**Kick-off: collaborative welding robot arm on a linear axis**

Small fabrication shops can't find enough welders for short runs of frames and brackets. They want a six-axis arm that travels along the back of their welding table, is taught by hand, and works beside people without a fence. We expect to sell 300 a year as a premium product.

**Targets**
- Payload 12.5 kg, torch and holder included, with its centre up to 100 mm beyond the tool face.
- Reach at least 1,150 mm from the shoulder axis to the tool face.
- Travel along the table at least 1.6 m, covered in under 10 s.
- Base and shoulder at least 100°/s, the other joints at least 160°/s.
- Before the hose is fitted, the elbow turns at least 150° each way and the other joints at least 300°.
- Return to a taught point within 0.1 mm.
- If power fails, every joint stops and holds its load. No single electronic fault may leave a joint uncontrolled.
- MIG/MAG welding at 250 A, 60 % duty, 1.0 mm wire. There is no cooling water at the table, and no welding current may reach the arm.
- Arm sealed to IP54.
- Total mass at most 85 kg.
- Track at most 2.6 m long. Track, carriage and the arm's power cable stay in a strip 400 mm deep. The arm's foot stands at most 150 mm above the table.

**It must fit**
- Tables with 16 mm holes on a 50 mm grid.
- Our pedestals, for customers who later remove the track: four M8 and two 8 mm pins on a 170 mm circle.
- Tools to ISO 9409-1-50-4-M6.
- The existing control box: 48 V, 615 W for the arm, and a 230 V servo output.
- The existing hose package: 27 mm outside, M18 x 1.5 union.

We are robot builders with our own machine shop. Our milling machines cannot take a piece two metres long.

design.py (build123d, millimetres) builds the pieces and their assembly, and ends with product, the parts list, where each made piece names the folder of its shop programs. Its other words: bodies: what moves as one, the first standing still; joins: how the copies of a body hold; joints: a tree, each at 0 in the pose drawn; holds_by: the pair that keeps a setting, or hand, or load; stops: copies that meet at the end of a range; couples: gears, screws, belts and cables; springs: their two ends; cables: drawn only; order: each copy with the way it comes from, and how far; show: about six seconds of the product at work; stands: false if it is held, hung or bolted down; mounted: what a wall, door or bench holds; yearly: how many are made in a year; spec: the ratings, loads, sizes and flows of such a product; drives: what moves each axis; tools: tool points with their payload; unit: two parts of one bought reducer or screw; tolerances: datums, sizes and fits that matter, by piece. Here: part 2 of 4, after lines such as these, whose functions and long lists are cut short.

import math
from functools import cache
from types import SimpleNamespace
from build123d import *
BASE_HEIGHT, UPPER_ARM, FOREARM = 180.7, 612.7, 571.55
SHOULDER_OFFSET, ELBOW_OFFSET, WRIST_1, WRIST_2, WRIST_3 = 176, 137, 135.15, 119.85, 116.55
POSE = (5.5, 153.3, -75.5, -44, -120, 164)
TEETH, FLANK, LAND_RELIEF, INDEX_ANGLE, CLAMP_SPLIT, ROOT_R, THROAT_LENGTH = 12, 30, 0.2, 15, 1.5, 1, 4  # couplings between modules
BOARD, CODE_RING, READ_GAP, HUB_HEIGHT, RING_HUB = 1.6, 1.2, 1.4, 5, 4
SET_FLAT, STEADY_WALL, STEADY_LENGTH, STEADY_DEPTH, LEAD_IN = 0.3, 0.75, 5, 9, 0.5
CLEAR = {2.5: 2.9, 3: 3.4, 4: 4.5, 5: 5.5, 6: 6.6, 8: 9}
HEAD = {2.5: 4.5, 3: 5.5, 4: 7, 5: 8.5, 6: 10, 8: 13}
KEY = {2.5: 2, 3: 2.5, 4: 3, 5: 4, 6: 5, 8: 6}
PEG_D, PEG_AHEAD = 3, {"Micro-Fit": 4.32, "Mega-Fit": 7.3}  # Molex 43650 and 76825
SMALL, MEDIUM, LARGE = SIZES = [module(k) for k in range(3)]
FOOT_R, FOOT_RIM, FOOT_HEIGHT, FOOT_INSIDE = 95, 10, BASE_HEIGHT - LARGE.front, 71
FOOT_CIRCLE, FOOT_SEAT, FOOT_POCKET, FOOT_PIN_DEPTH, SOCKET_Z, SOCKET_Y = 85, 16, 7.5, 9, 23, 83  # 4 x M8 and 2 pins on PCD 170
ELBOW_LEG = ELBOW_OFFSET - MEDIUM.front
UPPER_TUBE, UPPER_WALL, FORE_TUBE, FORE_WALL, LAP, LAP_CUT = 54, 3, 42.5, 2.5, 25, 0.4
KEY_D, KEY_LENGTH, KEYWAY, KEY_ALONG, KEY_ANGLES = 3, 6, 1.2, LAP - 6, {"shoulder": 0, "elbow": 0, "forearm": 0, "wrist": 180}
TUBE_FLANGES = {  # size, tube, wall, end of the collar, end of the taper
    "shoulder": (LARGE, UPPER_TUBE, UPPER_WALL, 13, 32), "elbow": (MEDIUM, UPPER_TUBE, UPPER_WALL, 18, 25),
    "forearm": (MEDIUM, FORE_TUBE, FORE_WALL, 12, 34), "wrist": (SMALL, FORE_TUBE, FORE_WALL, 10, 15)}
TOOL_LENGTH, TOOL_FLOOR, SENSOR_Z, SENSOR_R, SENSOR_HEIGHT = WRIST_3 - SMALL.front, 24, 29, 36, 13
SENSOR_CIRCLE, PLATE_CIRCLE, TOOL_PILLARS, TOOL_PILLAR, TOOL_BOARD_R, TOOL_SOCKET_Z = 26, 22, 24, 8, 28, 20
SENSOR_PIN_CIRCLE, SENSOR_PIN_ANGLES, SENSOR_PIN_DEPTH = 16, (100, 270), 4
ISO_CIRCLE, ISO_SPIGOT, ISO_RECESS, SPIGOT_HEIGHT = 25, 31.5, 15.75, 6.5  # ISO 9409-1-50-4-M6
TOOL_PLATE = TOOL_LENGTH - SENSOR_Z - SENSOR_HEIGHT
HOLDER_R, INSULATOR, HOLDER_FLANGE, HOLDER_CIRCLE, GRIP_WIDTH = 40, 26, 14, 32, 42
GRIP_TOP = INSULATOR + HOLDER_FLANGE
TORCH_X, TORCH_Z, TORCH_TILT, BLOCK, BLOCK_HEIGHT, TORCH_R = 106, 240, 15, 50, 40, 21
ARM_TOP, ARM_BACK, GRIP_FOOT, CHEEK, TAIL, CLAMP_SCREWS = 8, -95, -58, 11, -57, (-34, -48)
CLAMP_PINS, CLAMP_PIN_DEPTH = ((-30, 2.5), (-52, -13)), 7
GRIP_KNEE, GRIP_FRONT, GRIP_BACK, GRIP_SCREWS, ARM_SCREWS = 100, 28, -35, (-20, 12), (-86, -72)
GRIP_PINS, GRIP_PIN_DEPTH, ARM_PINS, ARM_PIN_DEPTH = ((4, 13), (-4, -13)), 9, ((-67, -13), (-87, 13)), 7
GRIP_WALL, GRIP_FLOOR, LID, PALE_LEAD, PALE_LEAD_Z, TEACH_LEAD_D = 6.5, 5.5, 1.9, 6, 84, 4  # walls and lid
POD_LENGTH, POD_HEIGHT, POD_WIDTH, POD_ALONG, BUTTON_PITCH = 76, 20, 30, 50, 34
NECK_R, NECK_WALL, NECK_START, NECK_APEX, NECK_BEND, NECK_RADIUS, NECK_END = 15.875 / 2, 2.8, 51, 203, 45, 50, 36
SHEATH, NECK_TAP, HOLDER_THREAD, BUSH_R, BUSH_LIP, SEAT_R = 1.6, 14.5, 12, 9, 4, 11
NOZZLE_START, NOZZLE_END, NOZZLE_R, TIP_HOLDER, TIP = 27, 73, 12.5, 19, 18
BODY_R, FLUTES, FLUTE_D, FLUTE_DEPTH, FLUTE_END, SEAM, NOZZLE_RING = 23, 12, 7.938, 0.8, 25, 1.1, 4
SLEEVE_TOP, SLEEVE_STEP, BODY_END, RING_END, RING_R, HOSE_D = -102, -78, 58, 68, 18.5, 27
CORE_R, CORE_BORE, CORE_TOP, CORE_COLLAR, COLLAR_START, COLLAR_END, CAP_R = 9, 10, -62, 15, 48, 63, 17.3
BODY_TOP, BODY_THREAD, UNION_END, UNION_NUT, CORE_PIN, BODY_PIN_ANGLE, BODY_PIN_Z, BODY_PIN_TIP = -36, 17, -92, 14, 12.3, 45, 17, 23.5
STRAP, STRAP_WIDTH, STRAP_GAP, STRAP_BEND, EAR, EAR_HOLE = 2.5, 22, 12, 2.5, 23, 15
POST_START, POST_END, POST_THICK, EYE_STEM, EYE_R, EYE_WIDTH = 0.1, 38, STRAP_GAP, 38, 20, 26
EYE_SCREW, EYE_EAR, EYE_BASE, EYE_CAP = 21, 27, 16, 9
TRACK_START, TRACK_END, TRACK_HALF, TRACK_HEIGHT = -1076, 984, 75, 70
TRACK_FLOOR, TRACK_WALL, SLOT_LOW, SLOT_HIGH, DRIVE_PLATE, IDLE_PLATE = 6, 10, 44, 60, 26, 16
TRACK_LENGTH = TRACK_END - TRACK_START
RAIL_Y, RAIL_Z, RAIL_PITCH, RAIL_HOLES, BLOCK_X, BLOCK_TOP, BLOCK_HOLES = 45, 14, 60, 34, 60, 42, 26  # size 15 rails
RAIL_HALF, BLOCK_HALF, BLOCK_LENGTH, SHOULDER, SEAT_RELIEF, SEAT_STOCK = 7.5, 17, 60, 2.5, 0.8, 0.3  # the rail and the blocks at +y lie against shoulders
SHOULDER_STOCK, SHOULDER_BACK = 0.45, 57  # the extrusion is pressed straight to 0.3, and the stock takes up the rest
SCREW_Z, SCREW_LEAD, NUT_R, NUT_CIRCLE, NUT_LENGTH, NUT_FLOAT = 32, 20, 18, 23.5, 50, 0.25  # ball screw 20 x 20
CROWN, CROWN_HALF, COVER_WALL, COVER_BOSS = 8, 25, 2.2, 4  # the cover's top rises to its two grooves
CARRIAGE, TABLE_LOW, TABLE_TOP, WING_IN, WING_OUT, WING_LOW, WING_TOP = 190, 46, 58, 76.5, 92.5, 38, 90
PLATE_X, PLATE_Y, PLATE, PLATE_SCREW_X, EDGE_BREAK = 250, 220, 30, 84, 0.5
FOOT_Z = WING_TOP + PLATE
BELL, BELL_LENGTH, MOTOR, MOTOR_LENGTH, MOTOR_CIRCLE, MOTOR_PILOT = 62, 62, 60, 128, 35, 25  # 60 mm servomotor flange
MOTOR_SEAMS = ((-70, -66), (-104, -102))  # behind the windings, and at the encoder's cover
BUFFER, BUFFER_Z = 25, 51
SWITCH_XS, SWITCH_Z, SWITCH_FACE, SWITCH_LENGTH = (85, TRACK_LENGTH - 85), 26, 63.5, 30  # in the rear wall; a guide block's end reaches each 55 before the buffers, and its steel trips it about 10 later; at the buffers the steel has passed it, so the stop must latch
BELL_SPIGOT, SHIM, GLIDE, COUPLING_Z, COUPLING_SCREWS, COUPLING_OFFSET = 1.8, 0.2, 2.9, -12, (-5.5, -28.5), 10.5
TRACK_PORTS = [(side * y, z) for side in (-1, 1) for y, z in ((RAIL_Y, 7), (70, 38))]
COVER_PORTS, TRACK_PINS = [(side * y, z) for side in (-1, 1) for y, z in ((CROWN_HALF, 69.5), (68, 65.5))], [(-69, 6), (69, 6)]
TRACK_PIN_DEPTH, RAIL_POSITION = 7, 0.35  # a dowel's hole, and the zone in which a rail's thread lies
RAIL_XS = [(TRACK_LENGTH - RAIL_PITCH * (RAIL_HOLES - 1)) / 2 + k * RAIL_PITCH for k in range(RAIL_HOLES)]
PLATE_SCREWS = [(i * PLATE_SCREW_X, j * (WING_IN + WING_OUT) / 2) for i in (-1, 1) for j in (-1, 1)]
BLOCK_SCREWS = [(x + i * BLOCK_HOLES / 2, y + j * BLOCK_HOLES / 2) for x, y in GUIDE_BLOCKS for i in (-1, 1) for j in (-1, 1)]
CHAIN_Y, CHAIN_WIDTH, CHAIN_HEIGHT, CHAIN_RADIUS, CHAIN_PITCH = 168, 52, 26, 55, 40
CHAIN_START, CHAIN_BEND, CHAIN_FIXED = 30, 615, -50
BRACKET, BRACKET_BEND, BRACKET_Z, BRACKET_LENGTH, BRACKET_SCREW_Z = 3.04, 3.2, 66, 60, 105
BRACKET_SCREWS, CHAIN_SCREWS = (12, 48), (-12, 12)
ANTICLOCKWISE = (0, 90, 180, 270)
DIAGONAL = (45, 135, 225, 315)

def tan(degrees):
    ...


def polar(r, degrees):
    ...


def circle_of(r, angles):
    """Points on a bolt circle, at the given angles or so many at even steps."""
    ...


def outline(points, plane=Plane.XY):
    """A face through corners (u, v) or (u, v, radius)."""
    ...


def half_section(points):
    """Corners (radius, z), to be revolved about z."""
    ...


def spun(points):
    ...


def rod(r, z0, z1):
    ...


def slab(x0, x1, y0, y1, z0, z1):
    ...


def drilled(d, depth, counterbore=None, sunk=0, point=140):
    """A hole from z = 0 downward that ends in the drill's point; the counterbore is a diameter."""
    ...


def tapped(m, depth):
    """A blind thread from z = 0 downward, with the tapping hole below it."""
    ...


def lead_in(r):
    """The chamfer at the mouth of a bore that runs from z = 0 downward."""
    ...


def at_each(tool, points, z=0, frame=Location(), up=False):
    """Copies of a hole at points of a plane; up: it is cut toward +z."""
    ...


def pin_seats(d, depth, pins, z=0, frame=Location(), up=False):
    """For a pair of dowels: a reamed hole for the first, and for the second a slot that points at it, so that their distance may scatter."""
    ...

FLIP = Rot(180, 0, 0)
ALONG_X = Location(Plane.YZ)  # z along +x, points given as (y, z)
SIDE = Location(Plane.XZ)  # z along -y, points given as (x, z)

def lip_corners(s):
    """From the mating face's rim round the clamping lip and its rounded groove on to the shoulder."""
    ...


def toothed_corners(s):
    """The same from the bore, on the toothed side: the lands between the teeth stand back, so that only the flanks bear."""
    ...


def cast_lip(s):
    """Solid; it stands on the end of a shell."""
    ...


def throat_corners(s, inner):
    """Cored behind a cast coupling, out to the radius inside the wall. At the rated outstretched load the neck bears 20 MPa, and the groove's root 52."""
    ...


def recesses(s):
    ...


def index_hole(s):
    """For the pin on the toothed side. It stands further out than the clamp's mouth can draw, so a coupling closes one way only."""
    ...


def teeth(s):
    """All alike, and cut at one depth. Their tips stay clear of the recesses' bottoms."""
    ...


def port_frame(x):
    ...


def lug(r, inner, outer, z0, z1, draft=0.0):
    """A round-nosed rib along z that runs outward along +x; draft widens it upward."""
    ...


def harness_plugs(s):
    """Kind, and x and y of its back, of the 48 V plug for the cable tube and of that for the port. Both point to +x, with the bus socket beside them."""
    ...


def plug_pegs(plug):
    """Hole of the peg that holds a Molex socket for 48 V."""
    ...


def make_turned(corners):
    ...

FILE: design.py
def make_screw(m, length, button=False):
    r, height, tip = (0.95 * m, 0.55 * m, 0.12 * m) if button else (HEAD[m] / 2, m, 0.12 * m)
    head = [(r, 0), (r, 0.25), (0.8 * r, 0.7 * height, m), (0.42 * r, height)] if button else [(r, 0), (r, 0.9 * height), (r - 0.1 * m, height)]
    with BuildPart() as screw:
        revolve(half_section([(0, -length), (m / 2 - tip, -length), (m / 2, tip - length), (m / 2, 0), *[p[:2] for p in head], (0, height)]), Axis.Z)
        with BuildSketch(Plane.XY.offset(height)):
            RegularPolygon(KEY[m] * (0.4 if button else 0.5), 6, major_radius=False)
        extrude(amount=-0.55 * height, mode=Mode.SUBTRACT)
    return screw.part


def make_nut(m, flats, height, collar=0.0):
    with BuildPart() as nut:
        with BuildSketch():
            RegularPolygon(flats / 2, 6, major_radius=False)
            Circle(m / 2, mode=Mode.SUBTRACT)
        extrude(amount=height)
        if collar:
            revolve(half_section([(m / 2, height), (0.75 * m, height), (0.64 * m, height + collar), (m / 2, height + collar)]), Axis.Z)
    return nut.part


# ================================================================ links
def foot_outside():
    s = LARGE
    return [(FOOT_R - 0.5, 0), (FOOT_R, 0.5), (FOOT_R, FOOT_RIM), (s.mouth, FOOT_HEIGHT - s.gap / 2 - 6, 20), (s.mouth, FOOT_HEIGHT - s.gap / 2)]


def from_foot_top(corners):
    return [(r, FOOT_HEIGHT - z, *radius) for r, z, *radius in corners]


def foot_inside():
    """From the throat down.."""
    return [*from_foot_top(throat_corners(LARGE, FOOT_INSIDE - 2.5)), (FOOT_INSIDE, 0)]


def foot_pocket():
    """Plan of a bolt pocket, open outward along +x."""
    apex = FOOT_CIRCLE - FOOT_POCKET / math.sin(math.radians(35))
    return outline([(apex, 0, FOOT_POCKET), (FOOT_R + 8, -(FOOT_R + 8 - apex) * tan(35)), (FOOT_R + 8, (FOOT_R + 8 - apex) * tan(35))], Plane.XY.offset(FOOT_SEAT))


def make_foot():
    s, top = LARGE, Pos(0, 0, FOOT_HEIGHT) * FLIP
    with BuildPart() as foot:
        revolve(half_section([*foot_outside(), *from_foot_top(lip_corners(s)[::-1]), (s.throat, FOOT_HEIGHT), *foot_inside()]), Axis.Z)
        add([top * vee for vee in recesses(s)], mode=Mode.SUBTRACT)
        for angle in DIAGONAL:
            extrude(Rot(0, 0, angle) * foot_pocket(), FOOT_HEIGHT, mode=Mode.SUBTRACT)
        add(at_each(rod(8.5 / 2, 0, FOOT_SEAT), circle_of(FOOT_CIRCLE, DIAGONAL)), mode=Mode.SUBTRACT)
        add(pin_seats(8, FOOT_PIN_DEPTH, circle_of(FOOT_CIRCLE, 2), up=True), mode=Mode.SUBTRACT)
        add([Pos(0, SOCKET_Y, SOCKET_Z) * Rot(-90, 0, 0) * tool for tool in (rod(14, 0, 15), rod(10, -20, 0))], mode=Mode.SUBTRACT)  # M20 x 1.5
    return foot.part


def make_tube(r, wall, length):
    """One keyway runs through it and clocks both flanges."""
    with BuildPart() as tube:
        bore = r - wall
        revolve(half_section([(bore + LAP_CUT, 0), (r, 0), (r, length), (bore + LAP_CUT, length), (bore + LAP_CUT, length - LAP - 1), (bore, length - LAP - 2),
                              (bore, LAP + 2), (bore + LAP_CUT, LAP + 1)]), Axis.Z)
        add(slab(0, bore + KEYWAY, -KEY_D / 2 - 0.05, KEY_D / 2 + 0.05, 0, length), mode=Mode.SUBTRACT)
    return tube.part


def key_frame(which):
    """At the tip of the pin that runs in the tube's keyway, z inward."""
    _, r, wall, _, end = TUBE_FLANGES[which]
    return Rot(0, 0, KEY_ANGLES[which]) * Pos(r - wall + KEYWAY - 0.05, 0, end + KEY_ALONG) * Rot(0, -90, 0)


def make_tube_flange(which):
    """Its spigot is pinned to the tube's keyway and bonded, in a fixture that holds both flanges by their teeth."""
    s, r, wall, collar, end = TUBE_FLANGES[which]
    spigot = r - wall + LAP_CUT - 0.05
    bore, flare = spigot - 3, s.mouth - r
    taper = [(s.mouth, collar), (r, end - 2)] if flare < 8 else [(s.mouth, collar, 2), (r, end - 5, 8)]
    inside = [(bore, end + LAP), (bore, end - 4), (s.bore, max(end - 4 - 2 * abs(bore - s.bore), 7))]
    with BuildPart() as flange:
        revolve(half_section([*toothed_corners(s), (s.mouth, s.gap / 2), *taper, (r, end), (spigot, end), (spigot, end + LAP - 1), (spigot - 0.5, end + LAP), *inside]), Axis.Z)
        add(teeth(s))
        add([*index_hole(s), key_frame(which) * rod(KEY_D / 2, 0, KEY_LENGTH)], mode=Mode.SUBTRACT)
    return flange.part


ELBOW_ENDS = (Pos(0, 0, ELBOW_LEG) * FLIP, port_frame(ELBOW_LEG))
ELBOW_BEND = ELBOW_LEG - MEDIUM.gap / 2


def elbow_body(r):
    """A quarter bend from +z round to +x."""
    section = Face(Wire.make_circle(r, Plane((0, 0, ELBOW_BEND), x_dir=(1, 0, 0))))
    return Solid.revolve(section, 90, Axis((ELBOW_BEND, 0, ELBOW_BEND), (0, -1, 0)))


def elbow_room():
    """Each throat's taper runs on until it meets the bend's wall."""
    s, start = MEDIUM, MEDIUM.gap / 2 + THROAT_LENGTH
    funnel = spun([(0, -6), (s.throat, -6), (s.throat, start, 3), (s.throat + 8 * (s.mouth - s.wall - s.throat), start + 8 * s.taper), (0, 3 * s.r)])
    with BuildPart() as room:
        add(elbow_body(s.mouth - s.wall))
        for end in ELBOW_ENDS:
            add(end * funnel, mode=Mode.INTERSECT)
        add([end * rod(s.throat, -6, s.gap / 2) for end in ELBOW_ENDS])
    return room.part


def make_elbow():
    s = MEDIUM
    with BuildPart() as elbow:
        add(elbow_body(s.mouth))
        add([end * cast_lip(s) for end in ELBOW_ENDS])
        add(elbow_room(), mode=Mode.SUBTRACT)
        add([end * vee for end in ELBOW_ENDS for vee in recesses(s)], mode=Mode.SUBTRACT)
    return elbow.part


TOOL_PILLAR_ANGLES, TOOL_PLUG_CIRCLE, SENSOR_PLUG_ANGLE = (90, 205, 335), 20, 90  # on the tool board, the socket for the tool's lead lies at 0
PLATE_ANGLES = tuple(a + 22.5 for a in ANTICLOCKWISE)
SENSOR_PINS = circle_of(SENSOR_PIN_CIRCLE, SENSOR_PIN_ANGLES)  # two dowels in each of the sensor's faces centre and clock the tool plate


def make_tool_housing():
    s, end = SMALL, SENSOR_Z + SENSOR_HEIGHT - 0.5
    with BuildPart() as housing:
        revolve(half_section([(s.bore, 0), *lip_corners(s), (s.mouth, s.gap / 2), (s.mouth, end - 0.4), (s.mouth - 0.4, end), (SENSOR_R + 0.6, end), (SENSOR_R, end - 1.5), (SENSOR_R, SENSOR_Z),
                              (5, SENSOR_Z), (5, TOOL_FLOOR), (s.bore, TOOL_FLOOR)]), Axis.Z)
        add(recesses(s), mode=Mode.SUBTRACT)
        add(at_each(rod(CLEAR[4] / 2, TOOL_FLOOR, SENSOR_Z), circle_of(SENSOR_CIRCLE, DIAGONAL)), mode=Mode.SUBTRACT)
        add(at_each(rod(1.5, TOOL_FLOOR, SENSOR_Z), circle_of(TOOL_PILLARS, TOOL_PILLAR_ANGLES)), mode=Mode.SUBTRACT)
        add(pin_seats(4, SENSOR_Z - TOOL_FLOOR, SENSOR_PINS, SENSOR_Z), mode=Mode.SUBTRACT)
        add([Pos(s.mouth - 1.5, 0, TOOL_SOCKET_Z - 1) * Rot(0, 90, 0) * tool for tool in (rod(6, 0, 3), rod(4, -14, 0))], mode=Mode.SUBTRACT)  # M8 socket
    return housing.part


def make_tool_plate():
    """z = 0 is the tool face: ISO 9409-1-50-4-M6."""
    s = SMALL
    with BuildPart() as plate:
        revolve(half_section([(0, -TOOL_PLATE), (s.mouth - 0.4, -TOOL_PLATE), (s.mouth, 0.4 - TOOL_PLATE), (s.mouth, -SPIGOT_HEIGHT - 2), (s.mouth - 2, -SPIGOT_HEIGHT), (ISO_SPIGOT, -SPIGOT_HEIGHT),
                              (ISO_SPIGOT, -0.5), (ISO_SPIGOT - 0.5, 0), (ISO_RECESS + 0.4, 0), (ISO_RECESS, -0.4), (ISO_RECESS, -6), (0, -6)]), Axis.Z)
        add(at_each(rod(3, -TOOL_PLATE, 0), circle_of(ISO_CIRCLE, DIAGONAL)), mode=Mode.SUBTRACT)
        add(at_each(drilled(6, 7.5), [(ISO_CIRCLE, 0)]), mode=Mode.SUBTRACT)
        add(at_each(drilled(CLEAR[4], TOOL_PLATE, 7.5, 6.55), circle_of(PLATE_CIRCLE, PLATE_ANGLES)), mode=Mode.SUBTRACT)
        add(pin_seats(4, SENSOR_PIN_DEPTH, SENSOR_PINS, -TOOL_PLATE, up=True), mode=Mode.SUBTRACT)
    return plate.part


def make_sensor():
    r = SENSOR_R - 0.2
    with BuildPart() as sensor:
        revolve(half_section([(0, 0), (r, 0), (r, 6.5), (r - 1.4, 6.5), (r - 1.4, 9.1), (r, 9.1), (r, SENSOR_HEIGHT - 1), (30, SENSOR_HEIGHT - 1), (30, SENSOR_HEIGHT), (0, SENSOR_HEIGHT)]), Axis.Z)
        add(at_each(rod(2, 0, 8.5), circle_of(SENSOR_CIRCLE, DIAGONAL)) + at_each(rod(2, SENSOR_HEIGHT - 7.5, SENSOR_HEIGHT), circle_of(PLATE_CIRCLE, PLATE_ANGLES)), mode=Mode.SUBTRACT)
        add(at_each(rod(2, 0, 4.5), SENSOR_PINS) + at_each(rod(2, SENSOR_HEIGHT - 4.5, SENSOR_HEIGHT), SENSOR_PINS), mode=Mode.SUBTRACT)
    return sensor.part


def make_tool_board():
    with BuildPart() as board:
        with BuildSketch():
            Circle(TOOL_BOARD_R)
            with Locations(*circle_of(TOOL_PILLARS, tuple(-a for a in TOOL_PILLAR_ANGLES))):
                Circle(1.6, mode=Mode.SUBTRACT)
            with Locations(plug_pegs(harness_plugs(SMALL)[0])[0][:2]):
                Circle(PEG_D / 2, mode=Mode.SUBTRACT)
        extrude(amount=BOARD)
    return board.part


# ================================================================ holder and torch
TORCH = Pos(TORCH_X, 0, TORCH_Z) * Rot(0, -TORCH_TILT, 0)  # z down the torch, from the middle of its clamp
NOZZLE = Pos(0, 0, NECK_APEX) * Rot(0, -NECK_BEND, 0)
HOLDER_ANGLES = (62, 118, 242, 298)
GRIP_CORNERS = [(GRIP_BACK, GRIP_TOP), (GRIP_FRONT, GRIP_TOP), (GRIP_FRONT, GRIP_KNEE),
                *[(p.X, p.Z) for p in ((TORCH * Pos(u, 0, ARM_TOP)).position for u in (GRIP_FOOT, ARM_BACK))], (GRIP_BACK, GRIP_KNEE)]
GRIP_LEAN = math.degrees(math.atan2(GRIP_CORNERS[3][0] - GRIP_FRONT, GRIP_CORNERS[3][1] - GRIP_KNEE))
POD = Pos(GRIP_FRONT, 0, GRIP_KNEE) * Rot(0, GRIP_LEAN, 0) * Pos(0, 0, POD_ALONG) * Rot(0, 90, 0)  # z out of the grip's front, x toward the wrist
POD_SCREWS = [(-POD_LENGTH / 2 + 5, 0), (POD_LENGTH / 2 - 5, 0)]
POD_LEAD, BUTTON_HOLE, POD_ROOF, POD_SUNK = (7, 7), 12.2, 5, 5.5
LEAD_HOLE = Pos(GRIP_BACK, 0, PALE_LEAD_Z) * Rot(0, -90, 0)  # z out of the grip's back
LID_SCREWS = [(sum(GRIP_SCREWS) / 2, GRIP_TOP + 12), tuple((TORCH * Pos(sum(ARM_SCREWS) / 2, 0, ARM_TOP - 10)).position)[::2]]


def make_insulator():
    """Keeps the welding current out of the arm; it takes the 63 spigot of ISO 9409-1-50."""
    with BuildPart() as disc:
        revolve(half_section([(0, 0), (ISO_SPIGOT + 0.05, 0), (ISO_SPIGOT + 0.05, -4.5), (ISO_SPIGOT + 0.5, -5), (HOLDER_R - 0.5, -5), (HOLDER_R, -4.5), (HOLDER_R, INSULATOR), (0, INSULATOR)]), Axis.Z)
        add(at_each(drilled(CLEAR[6], INSULATOR, 11, 13), circle_of(ISO_CIRCLE, DIAGONAL), INSULATOR), mode=Mode.SUBTRACT)
        add(at_each(tapped(5, 13.5), circle_of(HOLDER_CIRCLE, HOLDER_ANGLES), INSULATOR), mode=Mode.SUBTRACT)
        add(at_each(drilled(6, 7.5), [(ISO_CIRCLE, 0)], up=True), mode=Mode.SUBTRACT)
        add(pin_seats(5, GRIP_PIN_DEPTH, GRIP_PINS, INSULATOR), mode=Mode.SUBTRACT)
    return disc.part


def make_holder_flange():
    with BuildPart() as flange:
        revolve(half_section([(0, INSULATOR), (HOLDER_R, INSULATOR), (HOLDER_R, GRIP_TOP - 1), (HOLDER_R - 1, GRIP_TOP), (0, GRIP_TOP)]), Axis.Z)
        add(at_each(rod(CLEAR[5] / 2, INSULATOR, GRIP_TOP), circle_of(HOLDER_CIRCLE, HOLDER_ANGLES)), mode=Mode.SUBTRACT)
        add(at_each(drilled(CLEAR[6], HOLDER_FLANGE, 11, 6.5), [(x, 0) for x in GRIP_SCREWS], INSULATOR, up=True), mode=Mode.SUBTRACT)
        add(at_each(rod(2.5, INSULATOR, GRIP_TOP), GRIP_PINS), mode=Mode.SUBTRACT)
    return flange.part


def grip_side():
    return outline([(*p, 40) if k in (2, 5) else p for k, p in enumerate(GRIP_CORNERS)])


def grip_window(inset, top, bottom, radius):
    """The grip's side, drawn in from its long edges and from both ends, with round corners."""
    foot = (TORCH * Pos(0, 0, ARM_TOP - bottom)).position
    with BuildSketch() as window:
        add(grip_side())
        offset(amount=-inset)
        split(bisect_by=Plane((0, GRIP_TOP + top, 0), z_dir=(0, 1, 0)))
        split(bisect_by=Plane((foot.X, foot.Z, 0), z_dir=(*polar(1, TORCH_TILT - 90), 0)))
        corners = window.vertices().sort_by(Axis.Y)
        fillet([*corners[:2], *corners[-2:]], radius)
    return window.sketch.face()


def make_grip():
    """Hollow for the leads, and open on its far side under a lid."""
    far = SIDE * Pos(0, 0, -GRIP_WIDTH / 2)
    with BuildPart() as grip:
        extrude(SIDE * grip_side(), GRIP_WIDTH / 2, both=True)
        ends = (Plane.XY.offset(GRIP_TOP), Plane(TORCH).offset(ARM_TOP))
        chamfer([e for e in grip.edges() if abs(e.center().Y) > GRIP_WIDTH / 2 - 0.1 and all(abs(p.to_local_coords(e.center()).Z) > 1 for p in ends)], 2)
        extrude(far * grip_window(3.5, 4.5, 3.6, 6), LID, dir=(0, -1, 0), mode=Mode.SUBTRACT)
        extrude(far * grip_window(GRIP_WALL, 20, 17, 8.5), GRIP_WIDTH - GRIP_FLOOR, dir=(0, -1, 0), mode=Mode.SUBTRACT)
        add(at_each(tapped(3, 7), LID_SCREWS, LID, far, up=True), mode=Mode.SUBTRACT)
        add(at_each(tapped(6, 14.5), [(x, 0) for x in GRIP_SCREWS], GRIP_TOP, up=True), mode=Mode.SUBTRACT)
        add(at_each(tapped(5, 11), [(u, 0) for u in ARM_SCREWS], ARM_TOP, TORCH), mode=Mode.SUBTRACT)
        add(pin_seats(5, GRIP_PIN_DEPTH, GRIP_PINS, GRIP_TOP, up=True) + at_each(drilled(4, ARM_PIN_DEPTH, point=118), ARM_PINS, ARM_TOP, TORCH), mode=Mode.SUBTRACT)
        add(at_each(rod(1.5, -GRIP_WALL - 1, 0), POD_SCREWS, 0, POD), mode=Mode.SUBTRACT)
        add([POD * rod(5, -GRIP_WALL - 1, 0), LEAD_HOLE * rod((PALE_LEAD + 1.5) / 2, -GRIP_WALL - 1, 0)], mode=Mode.SUBTRACT)
        add(at_each(drilled(6, 3), [(-3, 133)], GRIP_WIDTH / 2, SIDE), mode=Mode.SUBTRACT)
    return grip.part


def make_grip_lid():
    with BuildPart() as lid:
        extrude(grip_window(3.8, 4.8, 3.9, 5.7), LID, dir=(0, 0, 1))
        add(at_each(rod(3.6 / 2, 0, LID), LID_SCREWS), mode=Mode.SUBTRACT)
    return lid.part


def make_pod():
    with BuildPart() as pod:
        with BuildSketch():
            RectangleRounded(POD_LENGTH, POD_WIDTH, 8)
        extrude(amount=POD_HEIGHT)
        chamfer(pod.faces().sort_by(Axis.Z)[-1].edges(), 1.5)
        with BuildSketch():
            RectangleRounded(POD_LENGTH - 22, POD_WIDTH - 6, 4.5)
        extrude(amount=POD_HEIGHT - POD_ROOF, mode=Mode.SUBTRACT)
        add(at_each(rod(BUTTON_HOLE / 2, 0, POD_HEIGHT), [(-BUTTON_PITCH / 2, 0), (BUTTON_PITCH / 2, 0)]), mode=Mode.SUBTRACT)
        add(at_each(drilled(CLEAR[3], POD_HEIGHT, 6, POD_SUNK), POD_SCREWS, POD_HEIGHT), mode=Mode.SUBTRACT)
        add(at_each(rod((TEACH_LEAD_D + 1.5) / 2, 0, POD_LENGTH), [POD_LEAD], 0, ALONG_X), mode=Mode.SUBTRACT)
    return pod.part


def make_holder_arm():
    low, near = BLOCK_HEIGHT / 2, -GRIP_WIDTH / 2
    with BuildPart() as arm:
        add(slab(ARM_BACK, -BLOCK / 2 - 0.5, near, -near, ARM_TOP, low))
        add(slab(TAIL, -BLOCK / 2 - 0.5, near, near + CHEEK, 2 - low, ARM_TOP))
        add(at_each(drilled(CLEAR[5], low - ARM_TOP, 9.5, 5.2), [(u, 0) for u in ARM_SCREWS], low), mode=Mode.SUBTRACT)
        add(at_each(rod(CLEAR[5] / 2, 0, -near), [(u, -5) for u in CLAMP_SCREWS], 0, SIDE), mode=Mode.SUBTRACT)
        add(pin_seats(4, ARM_PIN_DEPTH, ARM_PINS, ARM_TOP, up=True) + at_each(drilled(4, CLAMP_PIN_DEPTH), CLAMP_PINS, -TAIL_NEAR, SIDE, up=True), mode=Mode.SUBTRACT)
    return arm.part


TAIL_NEAR, TAIL_FAR, TAIL_TOP, SLIT = CHEEK - GRIP_WIDTH / 2, 14, ARM_TOP - 0.5, 2
BODY_PIN = Rot(0, 0, BODY_PIN_ANGLE) * Pos(BODY_PIN_TIP, 0, BODY_PIN_Z) * Rot(0, -90, 0)  # at the pin's tip, z inward
NOTCH, NOTCH_FLOOR = 4.05, BODY_PIN_Z - 2.5


def make_torch_clamp():
    """The two screws that hold it to the arm draw its slit shut, and two dowels in its near leaf keep its place while they are slack."""
    half, low = BLOCK / 2, BLOCK_HEIGHT / 2
    with BuildPart() as block:
        extrude(outline([(half, -half, 1.5), (half, half, 1.5), (-half, half, 1.5), (-half, TAIL_FAR), (-half, -half, 1.5)], Plane.XY.offset(-low)), BLOCK_HEIGHT)
        add(slab(TAIL, -half, TAIL_NEAR, TAIL_FAR, -low, TAIL_TOP))
        add([rod(TORCH_R + 0.02, -low, low), slab(TAIL, 0, 0, SLIT, -low, low)], mode=Mode.SUBTRACT)
        add(Rot(0, 0, BODY_PIN_ANGLE + 180) * lug(NOTCH / 2, -BODY_PIN_TIP, 0, NOTCH_FLOOR, low), mode=Mode.SUBTRACT)
        for u in CLAMP_SCREWS:
            add([SIDE * Pos(u, -5) * hole for hole in (rod(CLEAR[5] / 2, 0, -TAIL_NEAR), rod(2.5, -TAIL_FAR, 0))], mode=Mode.SUBTRACT)
        add(pin_seats(4, CLAMP_PIN_DEPTH, CLAMP_PINS, -TAIL_NEAR, SIDE), mode=Mode.SUBTRACT)
    return block.part


FLUTE_PLACES = circle_of(BODY_R - FLUTE_DEPTH + FLUTE_D / 2, FLUTES)

def make_torch_body():
    """Insulates the core. One dowel clocks it in the clamp, another the core in it; M34 x 1.5 for the sleeve."""
    low, bore, seat = BLOCK_HEIGHT / 2, CORE_R + 0.25, CORE_COLLAR + 0.05
    with BuildPart() as body:
        revolve(half_section([(bore, BODY_TOP), (BODY_THREAD - 1, BODY_TOP), (BODY_THREAD, BODY_TOP + 1), (BODY_THREAD, -low - 3), (BODY_THREAD - 1, -low - 3), (BODY_THREAD - 1, -low),
                              (TORCH_R - 0.5, -low), (TORCH_R, 0.5 - low), (TORCH_R, low), (BODY_R, low), (BODY_R, BODY_END - 12), (20.5, BODY_END), (seat + 0.4, BODY_END), (seat, BODY_END - 0.4),
                              (seat, COLLAR_START), (bore, COLLAR_START)]), Axis.Z)
        add(at_each(rod(FLUTE_D / 2, FLUTE_END, BODY_END), FLUTE_PLACES), mode=Mode.SUBTRACT)
        add([Pos(CORE_PIN, 0, COLLAR_START) * drilled(3, 7.5), BODY_PIN * FLIP * drilled(4, 8, point=118)], mode=Mode.SUBTRACT)
    return body.part


SLEEVE_TAP, SLEEVE_SEAMS = BODY_TOP - 2.5, (SLEEVE_TOP + 5, SLEEVE_STEP - 9)


def seams(r, ends, width=SEAM, depth=0.5):
    """Corners of shallow grooves round a turned piece; each ends at one of the heights."""
    return [corner for z in ends for corner in ((r, z - width), (r - depth, z - width), (r - depth, z), (r, z))]


def make_torch_sleeve():
    """Covers the hose's union; unscrewed, it slides back along the hose."""
    low, hose, core = -BLOCK_HEIGHT / 2, HOSE_D / 2 + 0.5, BODY_THREAD - 0.75
    return make_turned([(hose + 0.5, SLEEVE_TOP), (18, SLEEVE_TOP), (18.5, SLEEVE_TOP + 0.5), *seams(18.5, SLEEVE_SEAMS), (18.5, SLEEVE_STEP - 5), (TORCH_R, SLEEVE_STEP),
                        (TORCH_R, low), (BODY_THREAD, low), (BODY_THREAD, SLEEVE_TAP), (core, SLEEVE_TAP), (core, SLEEVE_TAP - 8), (hose, SLEEVE_TAP - 12), (hose, SLEEVE_TOP + 0.5)])


CORE_RELIEF = BODY_TOP + 3


def make_torch_core():
    """Takes current, wire and gas from the hose's union (M18 x 1.5) to the neck, which is soldered in by a jig on the dowel. M30 x 1 on its collar.."""
    seal, bore, socket = CORE_BORE / 2, CORE_BORE / 2 - 0.25, NECK_R + 0.04
    with BuildPart() as core:
        revolve(half_section([(seal + 0.5, CORE_TOP), (CORE_R - 1, CORE_TOP), (CORE_R, CORE_TOP + 1), (CORE_R, CORE_RELIEF), (CORE_R - 1, CORE_RELIEF), (CORE_R - 1, CORE_RELIEF + 3), (CORE_R, CORE_RELIEF + 3),
                              (CORE_R, COLLAR_START), (CORE_COLLAR, COLLAR_START), (CORE_COLLAR, COLLAR_END - 0.6), (CORE_COLLAR - 0.6, COLLAR_END), (socket, COLLAR_END), (socket, NECK_START),
                              (bore, NECK_START), (bore, CORE_TOP + 10), (seal, CORE_TOP + 10), (seal, CORE_TOP + 1)]), Axis.Z)
        add(at_each(rod(1.5, COLLAR_START, COLLAR_END), [(CORE_PIN, 0)]), mode=Mode.SUBTRACT)
    return core.part


CAP_TAP, CAP_FLOOR, RING_START = COLLAR_END + 1.5, RING_END - 2, BODY_END + 1


def make_neck_cap():
    """Covers the core's collar and closes round the sheath, so that nothing live lies bare."""
    bore = NECK_R + SHEATH + 0.1
    return make_turned([(CORE_COLLAR, BODY_END), (RING_R, BODY_END), (RING_R, RING_START), (CAP_R + 0.02, RING_START), (CAP_R + 0.02, RING_END - 0.5), (CAP_R - 0.3, RING_END), (bore, RING_END),
                        (bore, CAP_FLOOR), (CORE_COLLAR - 0.5, CAP_FLOOR), (CORE_COLLAR - 0.5, CAP_TAP), (CORE_COLLAR, CAP_TAP)])


def make_neck_ring():
    """The bright ring; it hoops the cap and touches no other metal."""
    return make_turned([(CAP_R + 0.3, RING_START), (RING_R, RING_START), (RING_R, RING_END - 0.5), (RING_R - 0.5, RING_END), (CAP_R, RING_END), (CAP_R, RING_START + 0.3)])


def make_hose_union():
    """Its nut draws it against the core's end for the current, and its O-ring seals the gas. Nut and nipple are drawn as one."""
    spigot, groove = CORE_BORE / 2 - 0.03, CORE_TOP + 3
    with BuildPart() as union:
        with BuildSketch(Plane.XY.offset(CORE_TOP - 4)):
            RegularPolygon(11, 6, major_radius=False)
        extrude(amount=UNION_NUT + 4)
        add(rod(CORE_R, CORE_TOP, CORE_TOP + UNION_NUT), mode=Mode.SUBTRACT)
        revolve(half_section([(0, UNION_END), (10, UNION_END), (10, CORE_TOP - 1), (spigot, CORE_TOP - 1), (spigot, groove), (3.75, groove), (3.75, groove + 2), (spigot, groove + 2),
                              (spigot, groove + 4.5), (spigot - 0.5, groove + 5), (0, groove + 5)]), Axis.Z)
        add(rod(3, UNION_END, groove + 5), mode=Mode.SUBTRACT)
    return union.part


def along_neck(outer, inner, start, end):
    """A tube on the neck's bend, from z = start of the torch to z = end of the nozzle."""
    with BuildPart() as tube:
        with BuildLine() as path:
            FilletPolyline((0, 0, start), (0, 0, NECK_APEX), (NOZZLE * Pos(0, 0, end)).position, radius=NECK_RADIUS)
        with BuildSketch(Plane.XY.offset(start)):
            Circle(outer)
            Circle(inner, mode=Mode.SUBTRACT)
        sweep(path=path.wire())
    return tube.part


def make_neck():
    """M12 in its end."""
    with BuildPart() as neck:
        add(along_neck(NECK_R, NECK_R - NECK_WALL, NECK_START, NECK_END))
        add(NOZZLE * rod(6, NECK_END - NECK_TAP, NECK_END), mode=Mode.SUBTRACT)
    return neck.part


BUSH_START, NOZZLE_TAP = NOZZLE_START - 6, NECK_END + 2


def make_nozzle_seat():
    """Crimped over the mica bush on to the neck, so it neither turns nor carries current; M22 x 1 outside."""
    back = NOZZLE_START - 4
    return make_turned([(BUSH_R, back), (NOZZLE_R - 0.5, back), (NOZZLE_R, back + 0.5), (NOZZLE_R, NOZZLE_START), (SEAT_R - 0.7, NOZZLE_START), (SEAT_R - 0.7, NOZZLE_START + 2), (SEAT_R, NOZZLE_START + 2),
                        (SEAT_R, NECK_END - 0.6), (SEAT_R - 0.6, NECK_END), (BUSH_R, NECK_END)])


def make_nozzle():
    return make_turned([(SEAT_R, NOZZLE_START), (NOZZLE_R, NOZZLE_START), *seams(NOZZLE_R, [NOZZLE_START + NOZZLE_RING], depth=0.3), (NOZZLE_R, NOZZLE_END - 16), (9, NOZZLE_END), (7.5, NOZZLE_END), (SEAT_R - 0.5, NOZZLE_END - 17),
                        (SEAT_R - 0.5, NOZZLE_TAP), (SEAT_R, NOZZLE_TAP)])


GAS_HOLES, GAS_BORE = NECK_END + BUSH_LIP + 4, 6.5  # round the liner the bore is as open as the cross holes


def make_tip_holder():
    """Seats on the neck's end."""
    start, collar, end = NECK_END - HOLDER_THREAD, NECK_END + BUSH_LIP, NECK_END + TIP_HOLDER
    with BuildPart() as holder:
        revolve(half_section([(GAS_BORE / 2, start), (5, start), (6, start + 1), (6, NECK_END - 2), (4.8, NECK_END - 2), (4.8, NECK_END), (7, NECK_END), (7, collar),
                              (6, collar + 1), (6, end - 1), (5, end), (3, end), (3, end - 8.5), (2.5, end - 8.5), (2.5, GAS_HOLES + 1.5), (GAS_BORE / 2, GAS_HOLES + 1.5)]), Axis.Z)
        add([Rot(0, 0, a) * Pos(0, 0, GAS_HOLES) * Rot(0, 90, 0) * rod(1.25, 0, 7) for a in ANTICLOCKWISE], mode=Mode.SUBTRACT)
    return holder.part


def make_contact_tip():
    return make_turned([(0.6, -7), (3, -7), (3, 0), (4, 0), (4, TIP - 6), (2, TIP), (0.6, TIP)])


def strap_angle(r):
    """Where the strap leaves the tube: 2 straight and the ear's bend then bring it down to the gap."""
    reach = r + STRAP_BEND + STRAP
    return math.degrees(math.asin((STRAP_GAP / 2 + STRAP_BEND + STRAP) / math.hypot(reach, 2)) + math.atan2(2, reach))


def make_strap(r):
    angle, low = strap_angle(r), STRAP_GAP / 2
    down = Vector(*polar(1, angle - 90))
    with BuildPart() as strap:
        with BuildSketch():
            with BuildLine():
                for radius, level, bend in ((r, low, STRAP_BEND + STRAP), (r + STRAP, low + STRAP, STRAP_BEND)):
                    leave = Vector(*polar(radius, angle))
                    CenterArc((0, 0), radius, angle, 90 - angle)
                    Line(leave, leave + down * 2)
                    knee = JernArc(leave + down * 2, down, bend, 90 - angle)
                    Line(knee @ 1, (r + EAR, level))
                Line((r + EAR, low), (r + EAR, low + STRAP))
                Line((0, r), (0, r + STRAP))
            make_face()
            mirror(about=Plane.YZ)
        extrude(amount=STRAP_WIDTH / 2, both=True)
        add(at_each(rod(CLEAR[5] / 2, -low - STRAP, 0), [(-r - EAR_HOLE, 0), (r + EAR_HOLE, 0)], 0, SIDE), mode=Mode.SUBTRACT)
    return strap.part


def make_post():
    """Clamped between the clip's ears, its foot on the tube; x from the tube's skin outward."""
    half = POST_THICK / 2
    with BuildPart() as post:
        add(slab(POST_START, POST_END, -half, half, -STRAP_WIDTH / 2, STRAP_WIDTH / 2))
        add(SIDE * Pos(EAR_HOLE, 0) * rod(CLEAR[5] / 2, -half, half), mode=Mode.SUBTRACT)
        add(at_each(tapped(6, 10), [(0, 0)], POST_END, ALONG_X), mode=Mode.SUBTRACT)
    return post.part


EYE_BORE, EYE_SCREWS = HOSE_D / 2 + 1, [(-EYE_SCREW, 0), (EYE_SCREW, 0)]


def eye_half(corners):
    """A shell for half of the hose; it parts at x = 0."""
    with BuildPart() as half:
        extrude(outline(corners), EYE_WIDTH / 2, both=True)
        revolve(half_section([(0, -EYE_WIDTH / 2), (EYE_BORE + 1.5, -EYE_WIDTH / 2), (EYE_BORE, 1.5 - EYE_WIDTH / 2), (EYE_BORE, EYE_WIDTH / 2 - 1.5), (EYE_BORE + 1.5, EYE_WIDTH / 2), (0, EYE_WIDTH / 2)]),
                Axis.Z, mode=Mode.SUBTRACT)
    return half.part


def both_sides(half):
    return half + [(p[0], -p[1], *p[2:]) for p in half[::-1]]


def make_hose_eye():
    """The hose is laid in, and the cap screwed over it."""
    with BuildPart() as eye:
        add(eye_half(both_sides([(0, EYE_EAR), (-EYE_BASE, EYE_EAR, 4), (-EYE_STEM, 13)])))
        add(at_each(tapped(6, 14), [(0, 0)], -EYE_STEM, ALONG_X, up=True), mode=Mode.SUBTRACT)
        add(at_each(tapped(4, 12.5), EYE_SCREWS, 0, ALONG_X), mode=Mode.SUBTRACT)
    return eye.part


def make_eye_cap():
    with BuildPart() as cap:
        add(eye_half(both_sides([(0, EYE_EAR), (EYE_CAP + 3, EYE_EAR, 4), (EYE_R, 9, 12)])))
        add(at_each(drilled(CLEAR[4], EYE_R, 7.5, EYE_R - EYE_CAP), EYE_SCREWS, EYE_R, ALONG_X), mode=Mode.SUBTRACT)
    return cap.part


# ================================================================ track
def mirrored(half):
    return half + [(-p[0], *p[1:]) for p in half[::-1]]


def profile_corners(stock=0.0, side_stock=0.0):
    """(y, z) of the base extrusion: a groove and a T-slot in each side, and a seat for each rail, with stock on the seats and on the shoulder."""
    # Seats and shoulder are finished in one clamping, and all holes are placed from them. The second rail is set from the first by running the carriage along.
    # The profile is too long for the mill and is ground
    out, inner, seat, edge = TRACK_HALF, TRACK_HALF - TRACK_WALL, RAIL_Z + stock, RAIL_Y + RAIL_HALF - side_stock
    wall = [(out - 1, 0), (out, 1), (out, 10), (out - 1.5, 11), (out - 1.5, 13), (out, 14), (out, 23), (out - 2, 23), (out - 2, 21), (out - 6, 21), (out - 6, 31), (out - 2, 31), (out - 2, 29),
            (out, 29), (out, SLOT_LOW - 1), (out - 1, SLOT_LOW), (inner, SLOT_LOW), (inner, TRACK_FLOOR + 2), (inner - 2, TRACK_FLOOR)]
    inside = [(RAIL_Y - 9, seat), (RAIL_Y - 10.5, TRACK_FLOOR)]
    relief = [(edge, RAIL_Z + SEAT_RELIEF), (RAIL_Y + 9, RAIL_Z + SEAT_RELIEF), (RAIL_Y + 9, RAIL_Z - SEAT_RELIEF), (RAIL_Y + 5, RAIL_Z - SEAT_RELIEF), (RAIL_Y + 5, seat)]
    master = [*wall, (SHOULDER_BACK, TRACK_FLOOR), (SHOULDER_BACK, RAIL_Z + SHOULDER), (edge, RAIL_Z + SHOULDER), *relief, *inside]
    return master + [(-y, z) for y, z in [*wall, (RAIL_Y + 10.5, TRACK_FLOOR), (RAIL_Y + 9, seat), *inside][::-1]]


def crown(y):
    """Height of the cover's top, between a groove and the chamfer at its edge."""
    return TRACK_HEIGHT + CROWN * (TRACK_HALF - 4 - y) / (TRACK_HALF - 4 - CROWN_HALF - 1)


def cover_section():
    """Three chambers, with a boss for a screw in each web and edge. With the carriage at one end it sags 1 under its own weight, and 3 more under a leaning hand."""
    out, top, low, y, wall = TRACK_HALF, TRACK_HEIGHT + CROWN, SLOT_HIGH + 1, CROWN_HALF, COVER_WALL
    edge, web = COVER_PORTS[-1][0] - COVER_BOSS, wall / 2 + 0.4
    with BuildSketch() as section:
        add(outline(mirrored([(out - 4, low), (out - 3, SLOT_HIGH), (out, SLOT_HIGH), (out, TRACK_HEIGHT - 4), (out - 4, TRACK_HEIGHT), (y + 1, top), (y, top - 0.6), (y - 1, top)])))
        side = [(y + web, low + wall, 1), (edge, low + wall, 1), (edge, crown(edge) - wall, 1), (y + web, crown(y + web) - wall, 1)]
        for chamber in (mirrored([(y - web, low + wall, 1), (y - web, top - wall, 1)]), side, [(-u, *rest) for u, *rest in side]):
            add(outline(chamber), mode=Mode.SUBTRACT)
        with Locations(*COVER_PORTS[::2]):
            Circle(COVER_BOSS)
    return section.sketch.face()


# Countersunk M8 on the table's 50 grid, put in before the cover goes on
TABLE_BOLTS = [(30 + 50 * k, side * 25) for k in (0, *range(2, 39, 3), 40) for side in (-1, 1)]


def make_profile():
    with BuildPart() as profile:
        extrude(outline(profile_corners(), Plane.YZ), TRACK_LENGTH)
        add(at_each(rod(2, 0, RAIL_Z), [(x, side * RAIL_Y) for x in RAIL_XS for side in (-1, 1)]), mode=Mode.SUBTRACT)
        add(at_each(spun([(0, 0), (4.5, 0), (4.5, TRACK_FLOOR - 4.5), (9, TRACK_FLOOR), (0, TRACK_FLOOR)]), TABLE_BOLTS), mode=Mode.SUBTRACT)
        add(at_each(tapped(5, 13), TRACK_PORTS, 0, ALONG_X, up=True) + at_each(tapped(5, 13), TRACK_PORTS, TRACK_LENGTH, ALONG_X), mode=Mode.SUBTRACT)
        add(at_each(drilled(4, TRACK_PIN_DEPTH), TRACK_PINS, 0, ALONG_X, up=True) + at_each(drilled(4, TRACK_PIN_DEPTH), TRACK_PINS, TRACK_LENGTH, ALONG_X), mode=Mode.SUBTRACT)
        add(at_each(rod(4, -TRACK_HALF, TRACK_WALL - TRACK_HALF), [(x, SWITCH_Z) for x in SWITCH_XS], 0, SIDE), mode=Mode.SUBTRACT)  # M8 x 1
    return profile.part


def make_cover():
    with BuildPart() as cover:
        extrude(Plane.YZ * cover_section(), TRACK_LENGTH, dir=(1, 0, 0))
        add(at_each(tapped(4, 11), COVER_PORTS, 0, ALONG_X, up=True) + at_each(tapped(4, 11), COVER_PORTS, TRACK_LENGTH, ALONG_X), mode=Mode.SUBTRACT)
    return cover.part


def carriage_corners(stock=0.0):
    """(y, z) of the extrusion, with stock on the blocks' pads, on their shoulder and on top of the wings."""
    pad_in, pad_out, lug_half, pad, top = RAIL_Y - BLOCK_HALF, RAIL_Y + BLOCK_HALF, 27, BLOCK_TOP - stock, WING_TOP + stock
    lug_side = [(lug_half - 3, 10), (lug_half, 13)]
    wing = [(pad_out, pad), (pad_out, TABLE_LOW), (WING_IN, TABLE_LOW), (WING_IN, WING_LOW), (WING_OUT - 1, WING_LOW), (WING_OUT, WING_LOW + 1), (WING_OUT, top), (WING_IN, top),
            (WING_IN, TABLE_TOP + 1), (WING_IN - 1, TABLE_TOP)]
    master = [*lug_side, (lug_half, BLOCK_TOP - 5), (pad_in + stock, BLOCK_TOP - 4), (pad_in + stock, pad), *wing]
    return master + [(-y, z) for y, z in [*lug_side, (lug_half, pad), *wing][::-1]]


NUT_SCREWS = [(y, SCREW_Z + z) for y, z in circle_of(NUT_CIRCLE, (30, 150, 210, 330))]
SIDE_HOLES = [(-45, 62), (45, 62)]
MOTOR_SCREWS = [(y, SCREW_Z + z) for y, z in circle_of(MOTOR_CIRCLE, DIAGONAL)]
BUFFERS = [(-RAIL_Y + 5, BUFFER_Z), (RAIL_Y - 5, BUFFER_Z)]
GLIDES = [(x, side * CROWN_HALF) for x in (-25, 25) for side in (-1, 1)]  # they carry the long cover under its webs
SCREW_AXIS = Pos(0, 0, SCREW_Z) * ALONG_X


def make_carriage():
    """Cut from an extrusion; its wings come out through the slots and round the cover. The nut floats in its seat, and is tightened with the carriage run up to the screw's fixed bearings."""
    half = CARRIAGE / 2
    with BuildPart() as carriage:
        extrude(outline(carriage_corners(), Plane.YZ), half, both=True)
        add([SCREW_AXIS * rod(NUT_R - 1, -half, half), SCREW_AXIS * rod(NUT_R + NUT_FLOAT, half - NUT_LENGTH - 2, half), SCREW_AXIS * Pos(0, 0, half) * lead_in(NUT_R + NUT_FLOAT)], mode=Mode.SUBTRACT)
        add(at_each(tapped(5, 12), NUT_SCREWS, half, ALONG_X), mode=Mode.SUBTRACT)
        add(at_each(drilled(CLEAR[4], TABLE_TOP - BLOCK_TOP, 8, 5), BLOCK_SCREWS, TABLE_TOP), mode=Mode.SUBTRACT)
        add(at_each(tapped(8, 17), PLATE_SCREWS, WING_TOP) + at_each(tapped(4, 7.5), GLIDES, TABLE_TOP), mode=Mode.SUBTRACT)
        add(at_each(tapped(6, 9), SIDE_HOLES, WING_OUT, SIDE), mode=Mode.SUBTRACT)
    return carriage.part


def end_plate(thickness):
    """Inner face at x = 0, body toward -x."""
    with BuildPart() as plate:
        extrude(outline(mirrored([(TRACK_HALF + 1, 0), (TRACK_HALF + 1, crown(TRACK_HALF + 1) + 1, 4), (CROWN_HALF + 1, TRACK_HEIGHT + CROWN + 1)]), Plane.YZ), -thickness)
        add(at_each(drilled(CLEAR[5], thickness, 9, thickness - 9), TRACK_PORTS, -thickness, ALONG_X, up=True), mode=Mode.SUBTRACT)
        add(at_each(drilled(CLEAR[4], thickness, 7.5, thickness - 7), COVER_PORTS, -thickness, ALONG_X, up=True), mode=Mode.SUBTRACT)
        add(at_each(tapped(4, 11.5), BUFFERS, 0, ALONG_X) + pin_seats(4, TRACK_PIN_DEPTH, TRACK_PINS, 0, ALONG_X), mode=Mode.SUBTRACT)
    return plate.part


def make_drive_plate():
    with BuildPart() as plate:
        add(end_plate(DRIVE_PLATE))
        add([SCREW_AXIS * rod(13, -DRIVE_PLATE, 0), SCREW_AXIS * rod(16, -DRIVE_PLATE, -4), SCREW_AXIS * Pos(0, 0, -DRIVE_PLATE) * FLIP * lead_in(16)], mode=Mode.SUBTRACT)
        add(at_each(tapped(4, 14), MOTOR_SCREWS, -DRIVE_PLATE, ALONG_X, up=True), mode=Mode.SUBTRACT)
    return plate.part


def make_idle_plate():
    with BuildPart() as plate:
        add(end_plate(IDLE_PLATE))
        add([SCREW_AXIS * rod(16, -11, 0), SCREW_AXIS * lead_in(16)], mode=Mode.SUBTRACT)
    return plate.part


def make_bell():
    """Between the drive plate (z = 0) and the motor; its spigot clamps the bearings through a shim, and two holes from above lie in line with the coupling's clamp screws."""
    with BuildPart() as bell:
        with BuildSketch():
            RectangleRounded(BELL, BELL, 3)
        extrude(amount=-BELL_LENGTH)
        add(spun([(0, 0), (15.98, 0), (15.98, BELL_SPIGOT - LEAD_IN), (15.98 - LEAD_IN, BELL_SPIGOT), (0, BELL_SPIGOT)]))
        add([rod(13, -8, BELL_SPIGOT), rod(18, -BELL_LENGTH, -8), rod(MOTOR_PILOT + 0.02, -BELL_LENGTH, 4 - BELL_LENGTH)], mode=Mode.SUBTRACT)
        add(at_each(rod(CLEAR[4] / 2, -BELL_LENGTH, 0), circle_of(MOTOR_CIRCLE, DIAGONAL)), mode=Mode.SUBTRACT)
        add(Pos(0, 0, -BELL_LENGTH) * FLIP * lead_in(MOTOR_PILOT + 0.02), mode=Mode.SUBTRACT)
        add(at_each(rod(4, 0, BELL), [(COUPLING_OFFSET, COUPLING_Z + z) for z in COUPLING_SCREWS], 0, SIDE), mode=Mode.SUBTRACT)
    return bell.part


def make_robot_plate():
    with BuildPart() as plate:
        with BuildSketch():
            RectangleRounded(PLATE_X, PLATE_Y, 6)
        extrude(amount=-PLATE)
        chamfer(plate.faces().sort_by(Axis.Z)[-1].edges(), 1.5)
        chamfer(plate.faces().sort_by(Axis.Z)[0].edges(), EDGE_BREAK)
        add(at_each(drilled(CLEAR[8], PLATE, 15, 10), PLATE_SCREWS), mode=Mode.SUBTRACT)
        add(at_each(tapped(8, 17), circle_of(FOOT_CIRCLE, DIAGONAL)) + at_each(drilled(8, 12), circle_of(FOOT_CIRCLE, 2)), mode=Mode.SUBTRACT)
        add(at_each(tapped(6, 15), [(x, BRACKET_SCREW_Z - FOOT_Z) for x in BRACKET_SCREWS], -PLATE_Y / 2, SIDE, up=True), mode=Mode.SUBTRACT)
    return plate.part


BRACKET_TOP, BRACKET_OUT = BRACKET_SCREW_Z + 10, CHAIN_Y + CHAIN_WIDTH / 2


def make_chain_bracket():
    y, z, t = PLATE_Y / 2, BRACKET_Z, BRACKET
    with BuildPart() as bracket:
        extrude(outline([(y, BRACKET_TOP), (y, z, BRACKET_BEND + t), (BRACKET_OUT, z), (BRACKET_OUT, z + t), (y + t, z + t, BRACKET_BEND), (y + t, BRACKET_TOP)], Plane.YZ), BRACKET_LENGTH)
        add(at_each(rod(CLEAR[6] / 2, -y - t, -y), [(x, BRACKET_SCREW_Z) for x in BRACKET_SCREWS], 0, SIDE), mode=Mode.SUBTRACT)
        add(at_each(rod(CLEAR[5] / 2, z, z + t), [(CHAIN_START - 15, CHAIN_Y + v) for v in CHAIN_SCREWS]), mode=Mode.SUBTRACT)
    return bracket.part


# ---------------------------------------------------------------- bought parts of the track
def make_rail():
    with BuildPart() as rail:
        extrude(outline(mirrored([(7.5, 0), (7.5, 4), (5, 6.5), (5, 8.5), (7.5, 11), (7.5, 14), (6.5, 15)]), Plane.YZ), TRACK_LENGTH - 2)
        add(at_each(drilled(CLEAR[4], 15, 7.5, 5.3), [(x - 1, 0) for x in RAIL_XS], 15), mode=Mode.SUBTRACT)
    return rail.part


def make_guide_block():
    top = BLOCK_TOP - RAIL_Z
    with BuildPart() as block:
        extrude(outline(mirrored([(6.52, 15.05), (7.55, 14.02), (7.55, 10.98), (5.05, 8.48), (5.05, 6.52), (7.25, 4.32), (BLOCK_HALF, 4.32), (BLOCK_HALF, top)]), Plane.YZ), BLOCK_LENGTH / 2, both=True)
        add(at_each(rod(2, top - 6.5, top), [(i * BLOCK_HOLES / 2, j * BLOCK_HOLES / 2) for i in (-1, 1) for j in (-1, 1)]), mode=Mode.SUBTRACT)
    return block.part


BELL_X = TRACK_START - DRIVE_PLATE
MOTOR_X = BELL_X - BELL_LENGTH


def make_ball_screw():
    a, b = TRACK_START - 4, TRACK_END
    return make_turned([(0, a - 48), (4.5, a - 48), (5, a - 47.5), (5, a - 31), (5.5, a - 31), (6, a - 30.5), (6, a), (8, a), (8, a + 8), (10, a + 8), (10, b - 4), (8, b - 4), (8, b),
                        (6.005, b), (6.005, b + 9.5), (5.5, b + 10), (0, b + 10)])


def make_shaft_coupling():
    """A tangential screw in each hub; their heads face +y."""
    with BuildPart() as coupling:
        revolve(half_section([(5, 0), (15, 0), (15, -11), (13, -11), (13, -23), (15, -23), (15, -34), (7, -34), (7, -17), (5, -17)]), Axis.Z)
        heads = [SIDE * Pos(-COUPLING_OFFSET, z) for z in COUPLING_SCREWS]
        add([at * rod(3, -15, -7) for at in heads], mode=Mode.SUBTRACT)
        add([at * Solid.extrude(outline(circle_of(1.45, 6), Plane.XY.offset(-7)), (0, 0, 2)) for at in heads], mode=Mode.SUBTRACT)
    return coupling.part


def make_ball_nut():
    with BuildPart() as nut:
        revolve(half_section([(10.05, -NUT_LENGTH), (NUT_R - 1, -NUT_LENGTH), (NUT_R, 1 - NUT_LENGTH), (NUT_R, 0), (29, 0), (29, 10), (10.05, 10)]), Axis.Z)
        add(slab(-30, 30, -22, 22, -NUT_LENGTH, 10), mode=Mode.INTERSECT)
        add(at_each(rod(CLEAR[5] / 2, 0, 10), [(y, z - SCREW_Z) for y, z in NUT_SCREWS]), mode=Mode.SUBTRACT)
    return nut.part


def make_servo():
    """Flange face at z = 0, body behind it, y up."""
    with BuildPart() as motor:
        with BuildSketch():
            RectangleRounded(MOTOR, MOTOR, 3)
        extrude(amount=-8)
        with BuildSketch(Plane.XY.offset(-8)):
            Rectangle(MOTOR, MOTOR)
            with Locations(*circle_of(MOTOR / 2 * math.sqrt(2), DIAGONAL)):
                RectangleRounded(20, 20, 5, mode=Mode.SUBTRACT)
        extrude(amount=8 - MOTOR_LENGTH)
        for z0, z1 in MOTOR_SEAMS:
            add(slab(-MOTOR, MOTOR, -MOTOR, MOTOR, z0, z1) - slab(1 - MOTOR / 2, MOTOR / 2 - 1, 1 - MOTOR / 2, MOTOR / 2 - 1, z0, z1), mode=Mode.SUBTRACT)
        add(rod(MOTOR_PILOT, 0, 3))
        add([rod(7.05, -60, 3), *at_each(rod(CLEAR[4] / 2, -8, 0), circle_of(MOTOR_CIRCLE, DIAGONAL))], mode=Mode.SUBTRACT)
    return motor.part


def make_motor_plug():
    """An angled round plug on its square base; it points along -z."""
    with BuildPart() as plug:
        add(slab(-12, 12, 0, 14, -12, 12))
        add(Pos(0, 24, 0) * spun([(0, 12), (9, 12), (11, 10), (11, -14), (13, -14), (13, -32), (10, -32), (10, -50), (6, -56), (0, -56)]))
    return plug.part


def chain_path():
    """The chain's middle line in x and z: from its pivot on the carriage straight up to the bend, and back along the table. It bends one way only."""
    start, low = Vector(CHAIN_START, 0, BRACKET_Z + BRACKET + CHAIN_HEIGHT / 2), CHAIN_HEIGHT / 2
    centre = Vector(CHAIN_BEND, 0, low + CHAIN_RADIUS)
    slope = math.atan2(centre.Z - start.Z, centre.X - start.X) + math.asin(CHAIN_RADIUS / (centre - start).length)
    top = centre + Vector(-math.sin(slope), 0, math.cos(slope)) * CHAIN_RADIUS
    bend = Edge.make_three_point_arc(top, centre + Vector(CHAIN_RADIUS, 0, 0), (CHAIN_BEND, 0, low))
    return Wire([Edge.make_line(start, top), bend, Edge.make_line((CHAIN_BEND, 0, low), (CHAIN_FIXED, 0, low))])


def make_chain():
    """Links with side plates and two crossbars each, and a bracket at the moving end in which the first link pivots (15 degrees at the end of travel); drawn as one piece that rides with the carriage."""
    path, w, h = chain_path(), CHAIN_WIDTH / 2, CHAIN_HEIGHT / 2
    count = round(path.length / CHAIN_PITCH)
    pins = [path @ (k / count) for k in range(count + 1)]
    normals = [(path % (k / count)).cross(Vector(0, 1, 0)) for k in range(count + 1)]
    sides, bars = ([], []), []
    for a, b, m in zip(pins, pins[1:], normals):
        along = (b - a).normalized()
        across = along.cross(Vector(0, 1, 0))
        for side, way in zip(sides, (1, -1)):
            side += [a + m * way * (h - 4), a + along * 5.5 + across * way * h, b - along * 5.5 + across * way * h]
            bars.append(Plane((a + b) / 2, x_dir=along, z_dir=across * way) * slab(-10, 10, 4 - w, w - 4, h - 3.2, h - 0.2))
    plate = outline([(p.X, p.Z) for p in [*sides[0], pins[-1] + normals[-1] * h, pins[-1] - normals[-1] * h, *sides[1][::-1]]], Plane.XZ)
    with BuildPart() as chain:
        for y in (5 - w, w):
            extrude(Pos(0, y, 0) * plate, 5, dir=(0, -1, 0))
        add(bars)
        floor = pins[0].Z - h
        add(slab(CHAIN_START - 28, CHAIN_START + 2, 0.5 - w, w - 0.5, floor, floor + 2 * h - 5) - slab(CHAIN_START - 28, CHAIN_START + 2, 4.5 - w, w - 4.5, floor + 3, floor + 2 * h))
        add(at_each(rod(CLEAR[5] / 2, floor, floor + 3), [(CHAIN_START - 15, v) for v in CHAIN_SCREWS]), mode=Mode.SUBTRACT)
    return chain.part


# ================================================================ the pose: where each module and link stands
def turned(degrees):
    return Rot(0, 0, degrees)


BASE = Pos(0, 0, FOOT_Z)
J1 = BASE * Pos(0, 0, BASE_HEIGHT) * turned(180 + POSE[0])
J2 = J1 * Pos(SHOULDER_OFFSET, 0, 0) * Rot(0, 90, 0) * turned(POSE[1])
J3 = J2 * Pos(UPPER_ARM, 0, 0) * turned(180)
ELBOW = J2 * Pos(UPPER_ARM, 0, -ELBOW_OFFSET) * turned(POSE[2])
J4 = ELBOW * Pos(FOREARM, 0, 0) * Rot(0, 180, 0)
J5 = J4 * turned(POSE[3]) * Pos(0, 0, -WRIST_1) * Rot(0, -90, 0) * FLIP
J6 = J5 * turned(POSE[4]) * Pos(0, 0, -WRIST_2) * Rot(0, -90, 0) * FLIP
FACE = J6 * turned(-POSE[5]) * Pos(0, 0, -WRIST_3) * FLIP
TOOL = FACE * Pos(0, 0, -TOOL_LENGTH)
WORLD = Location()
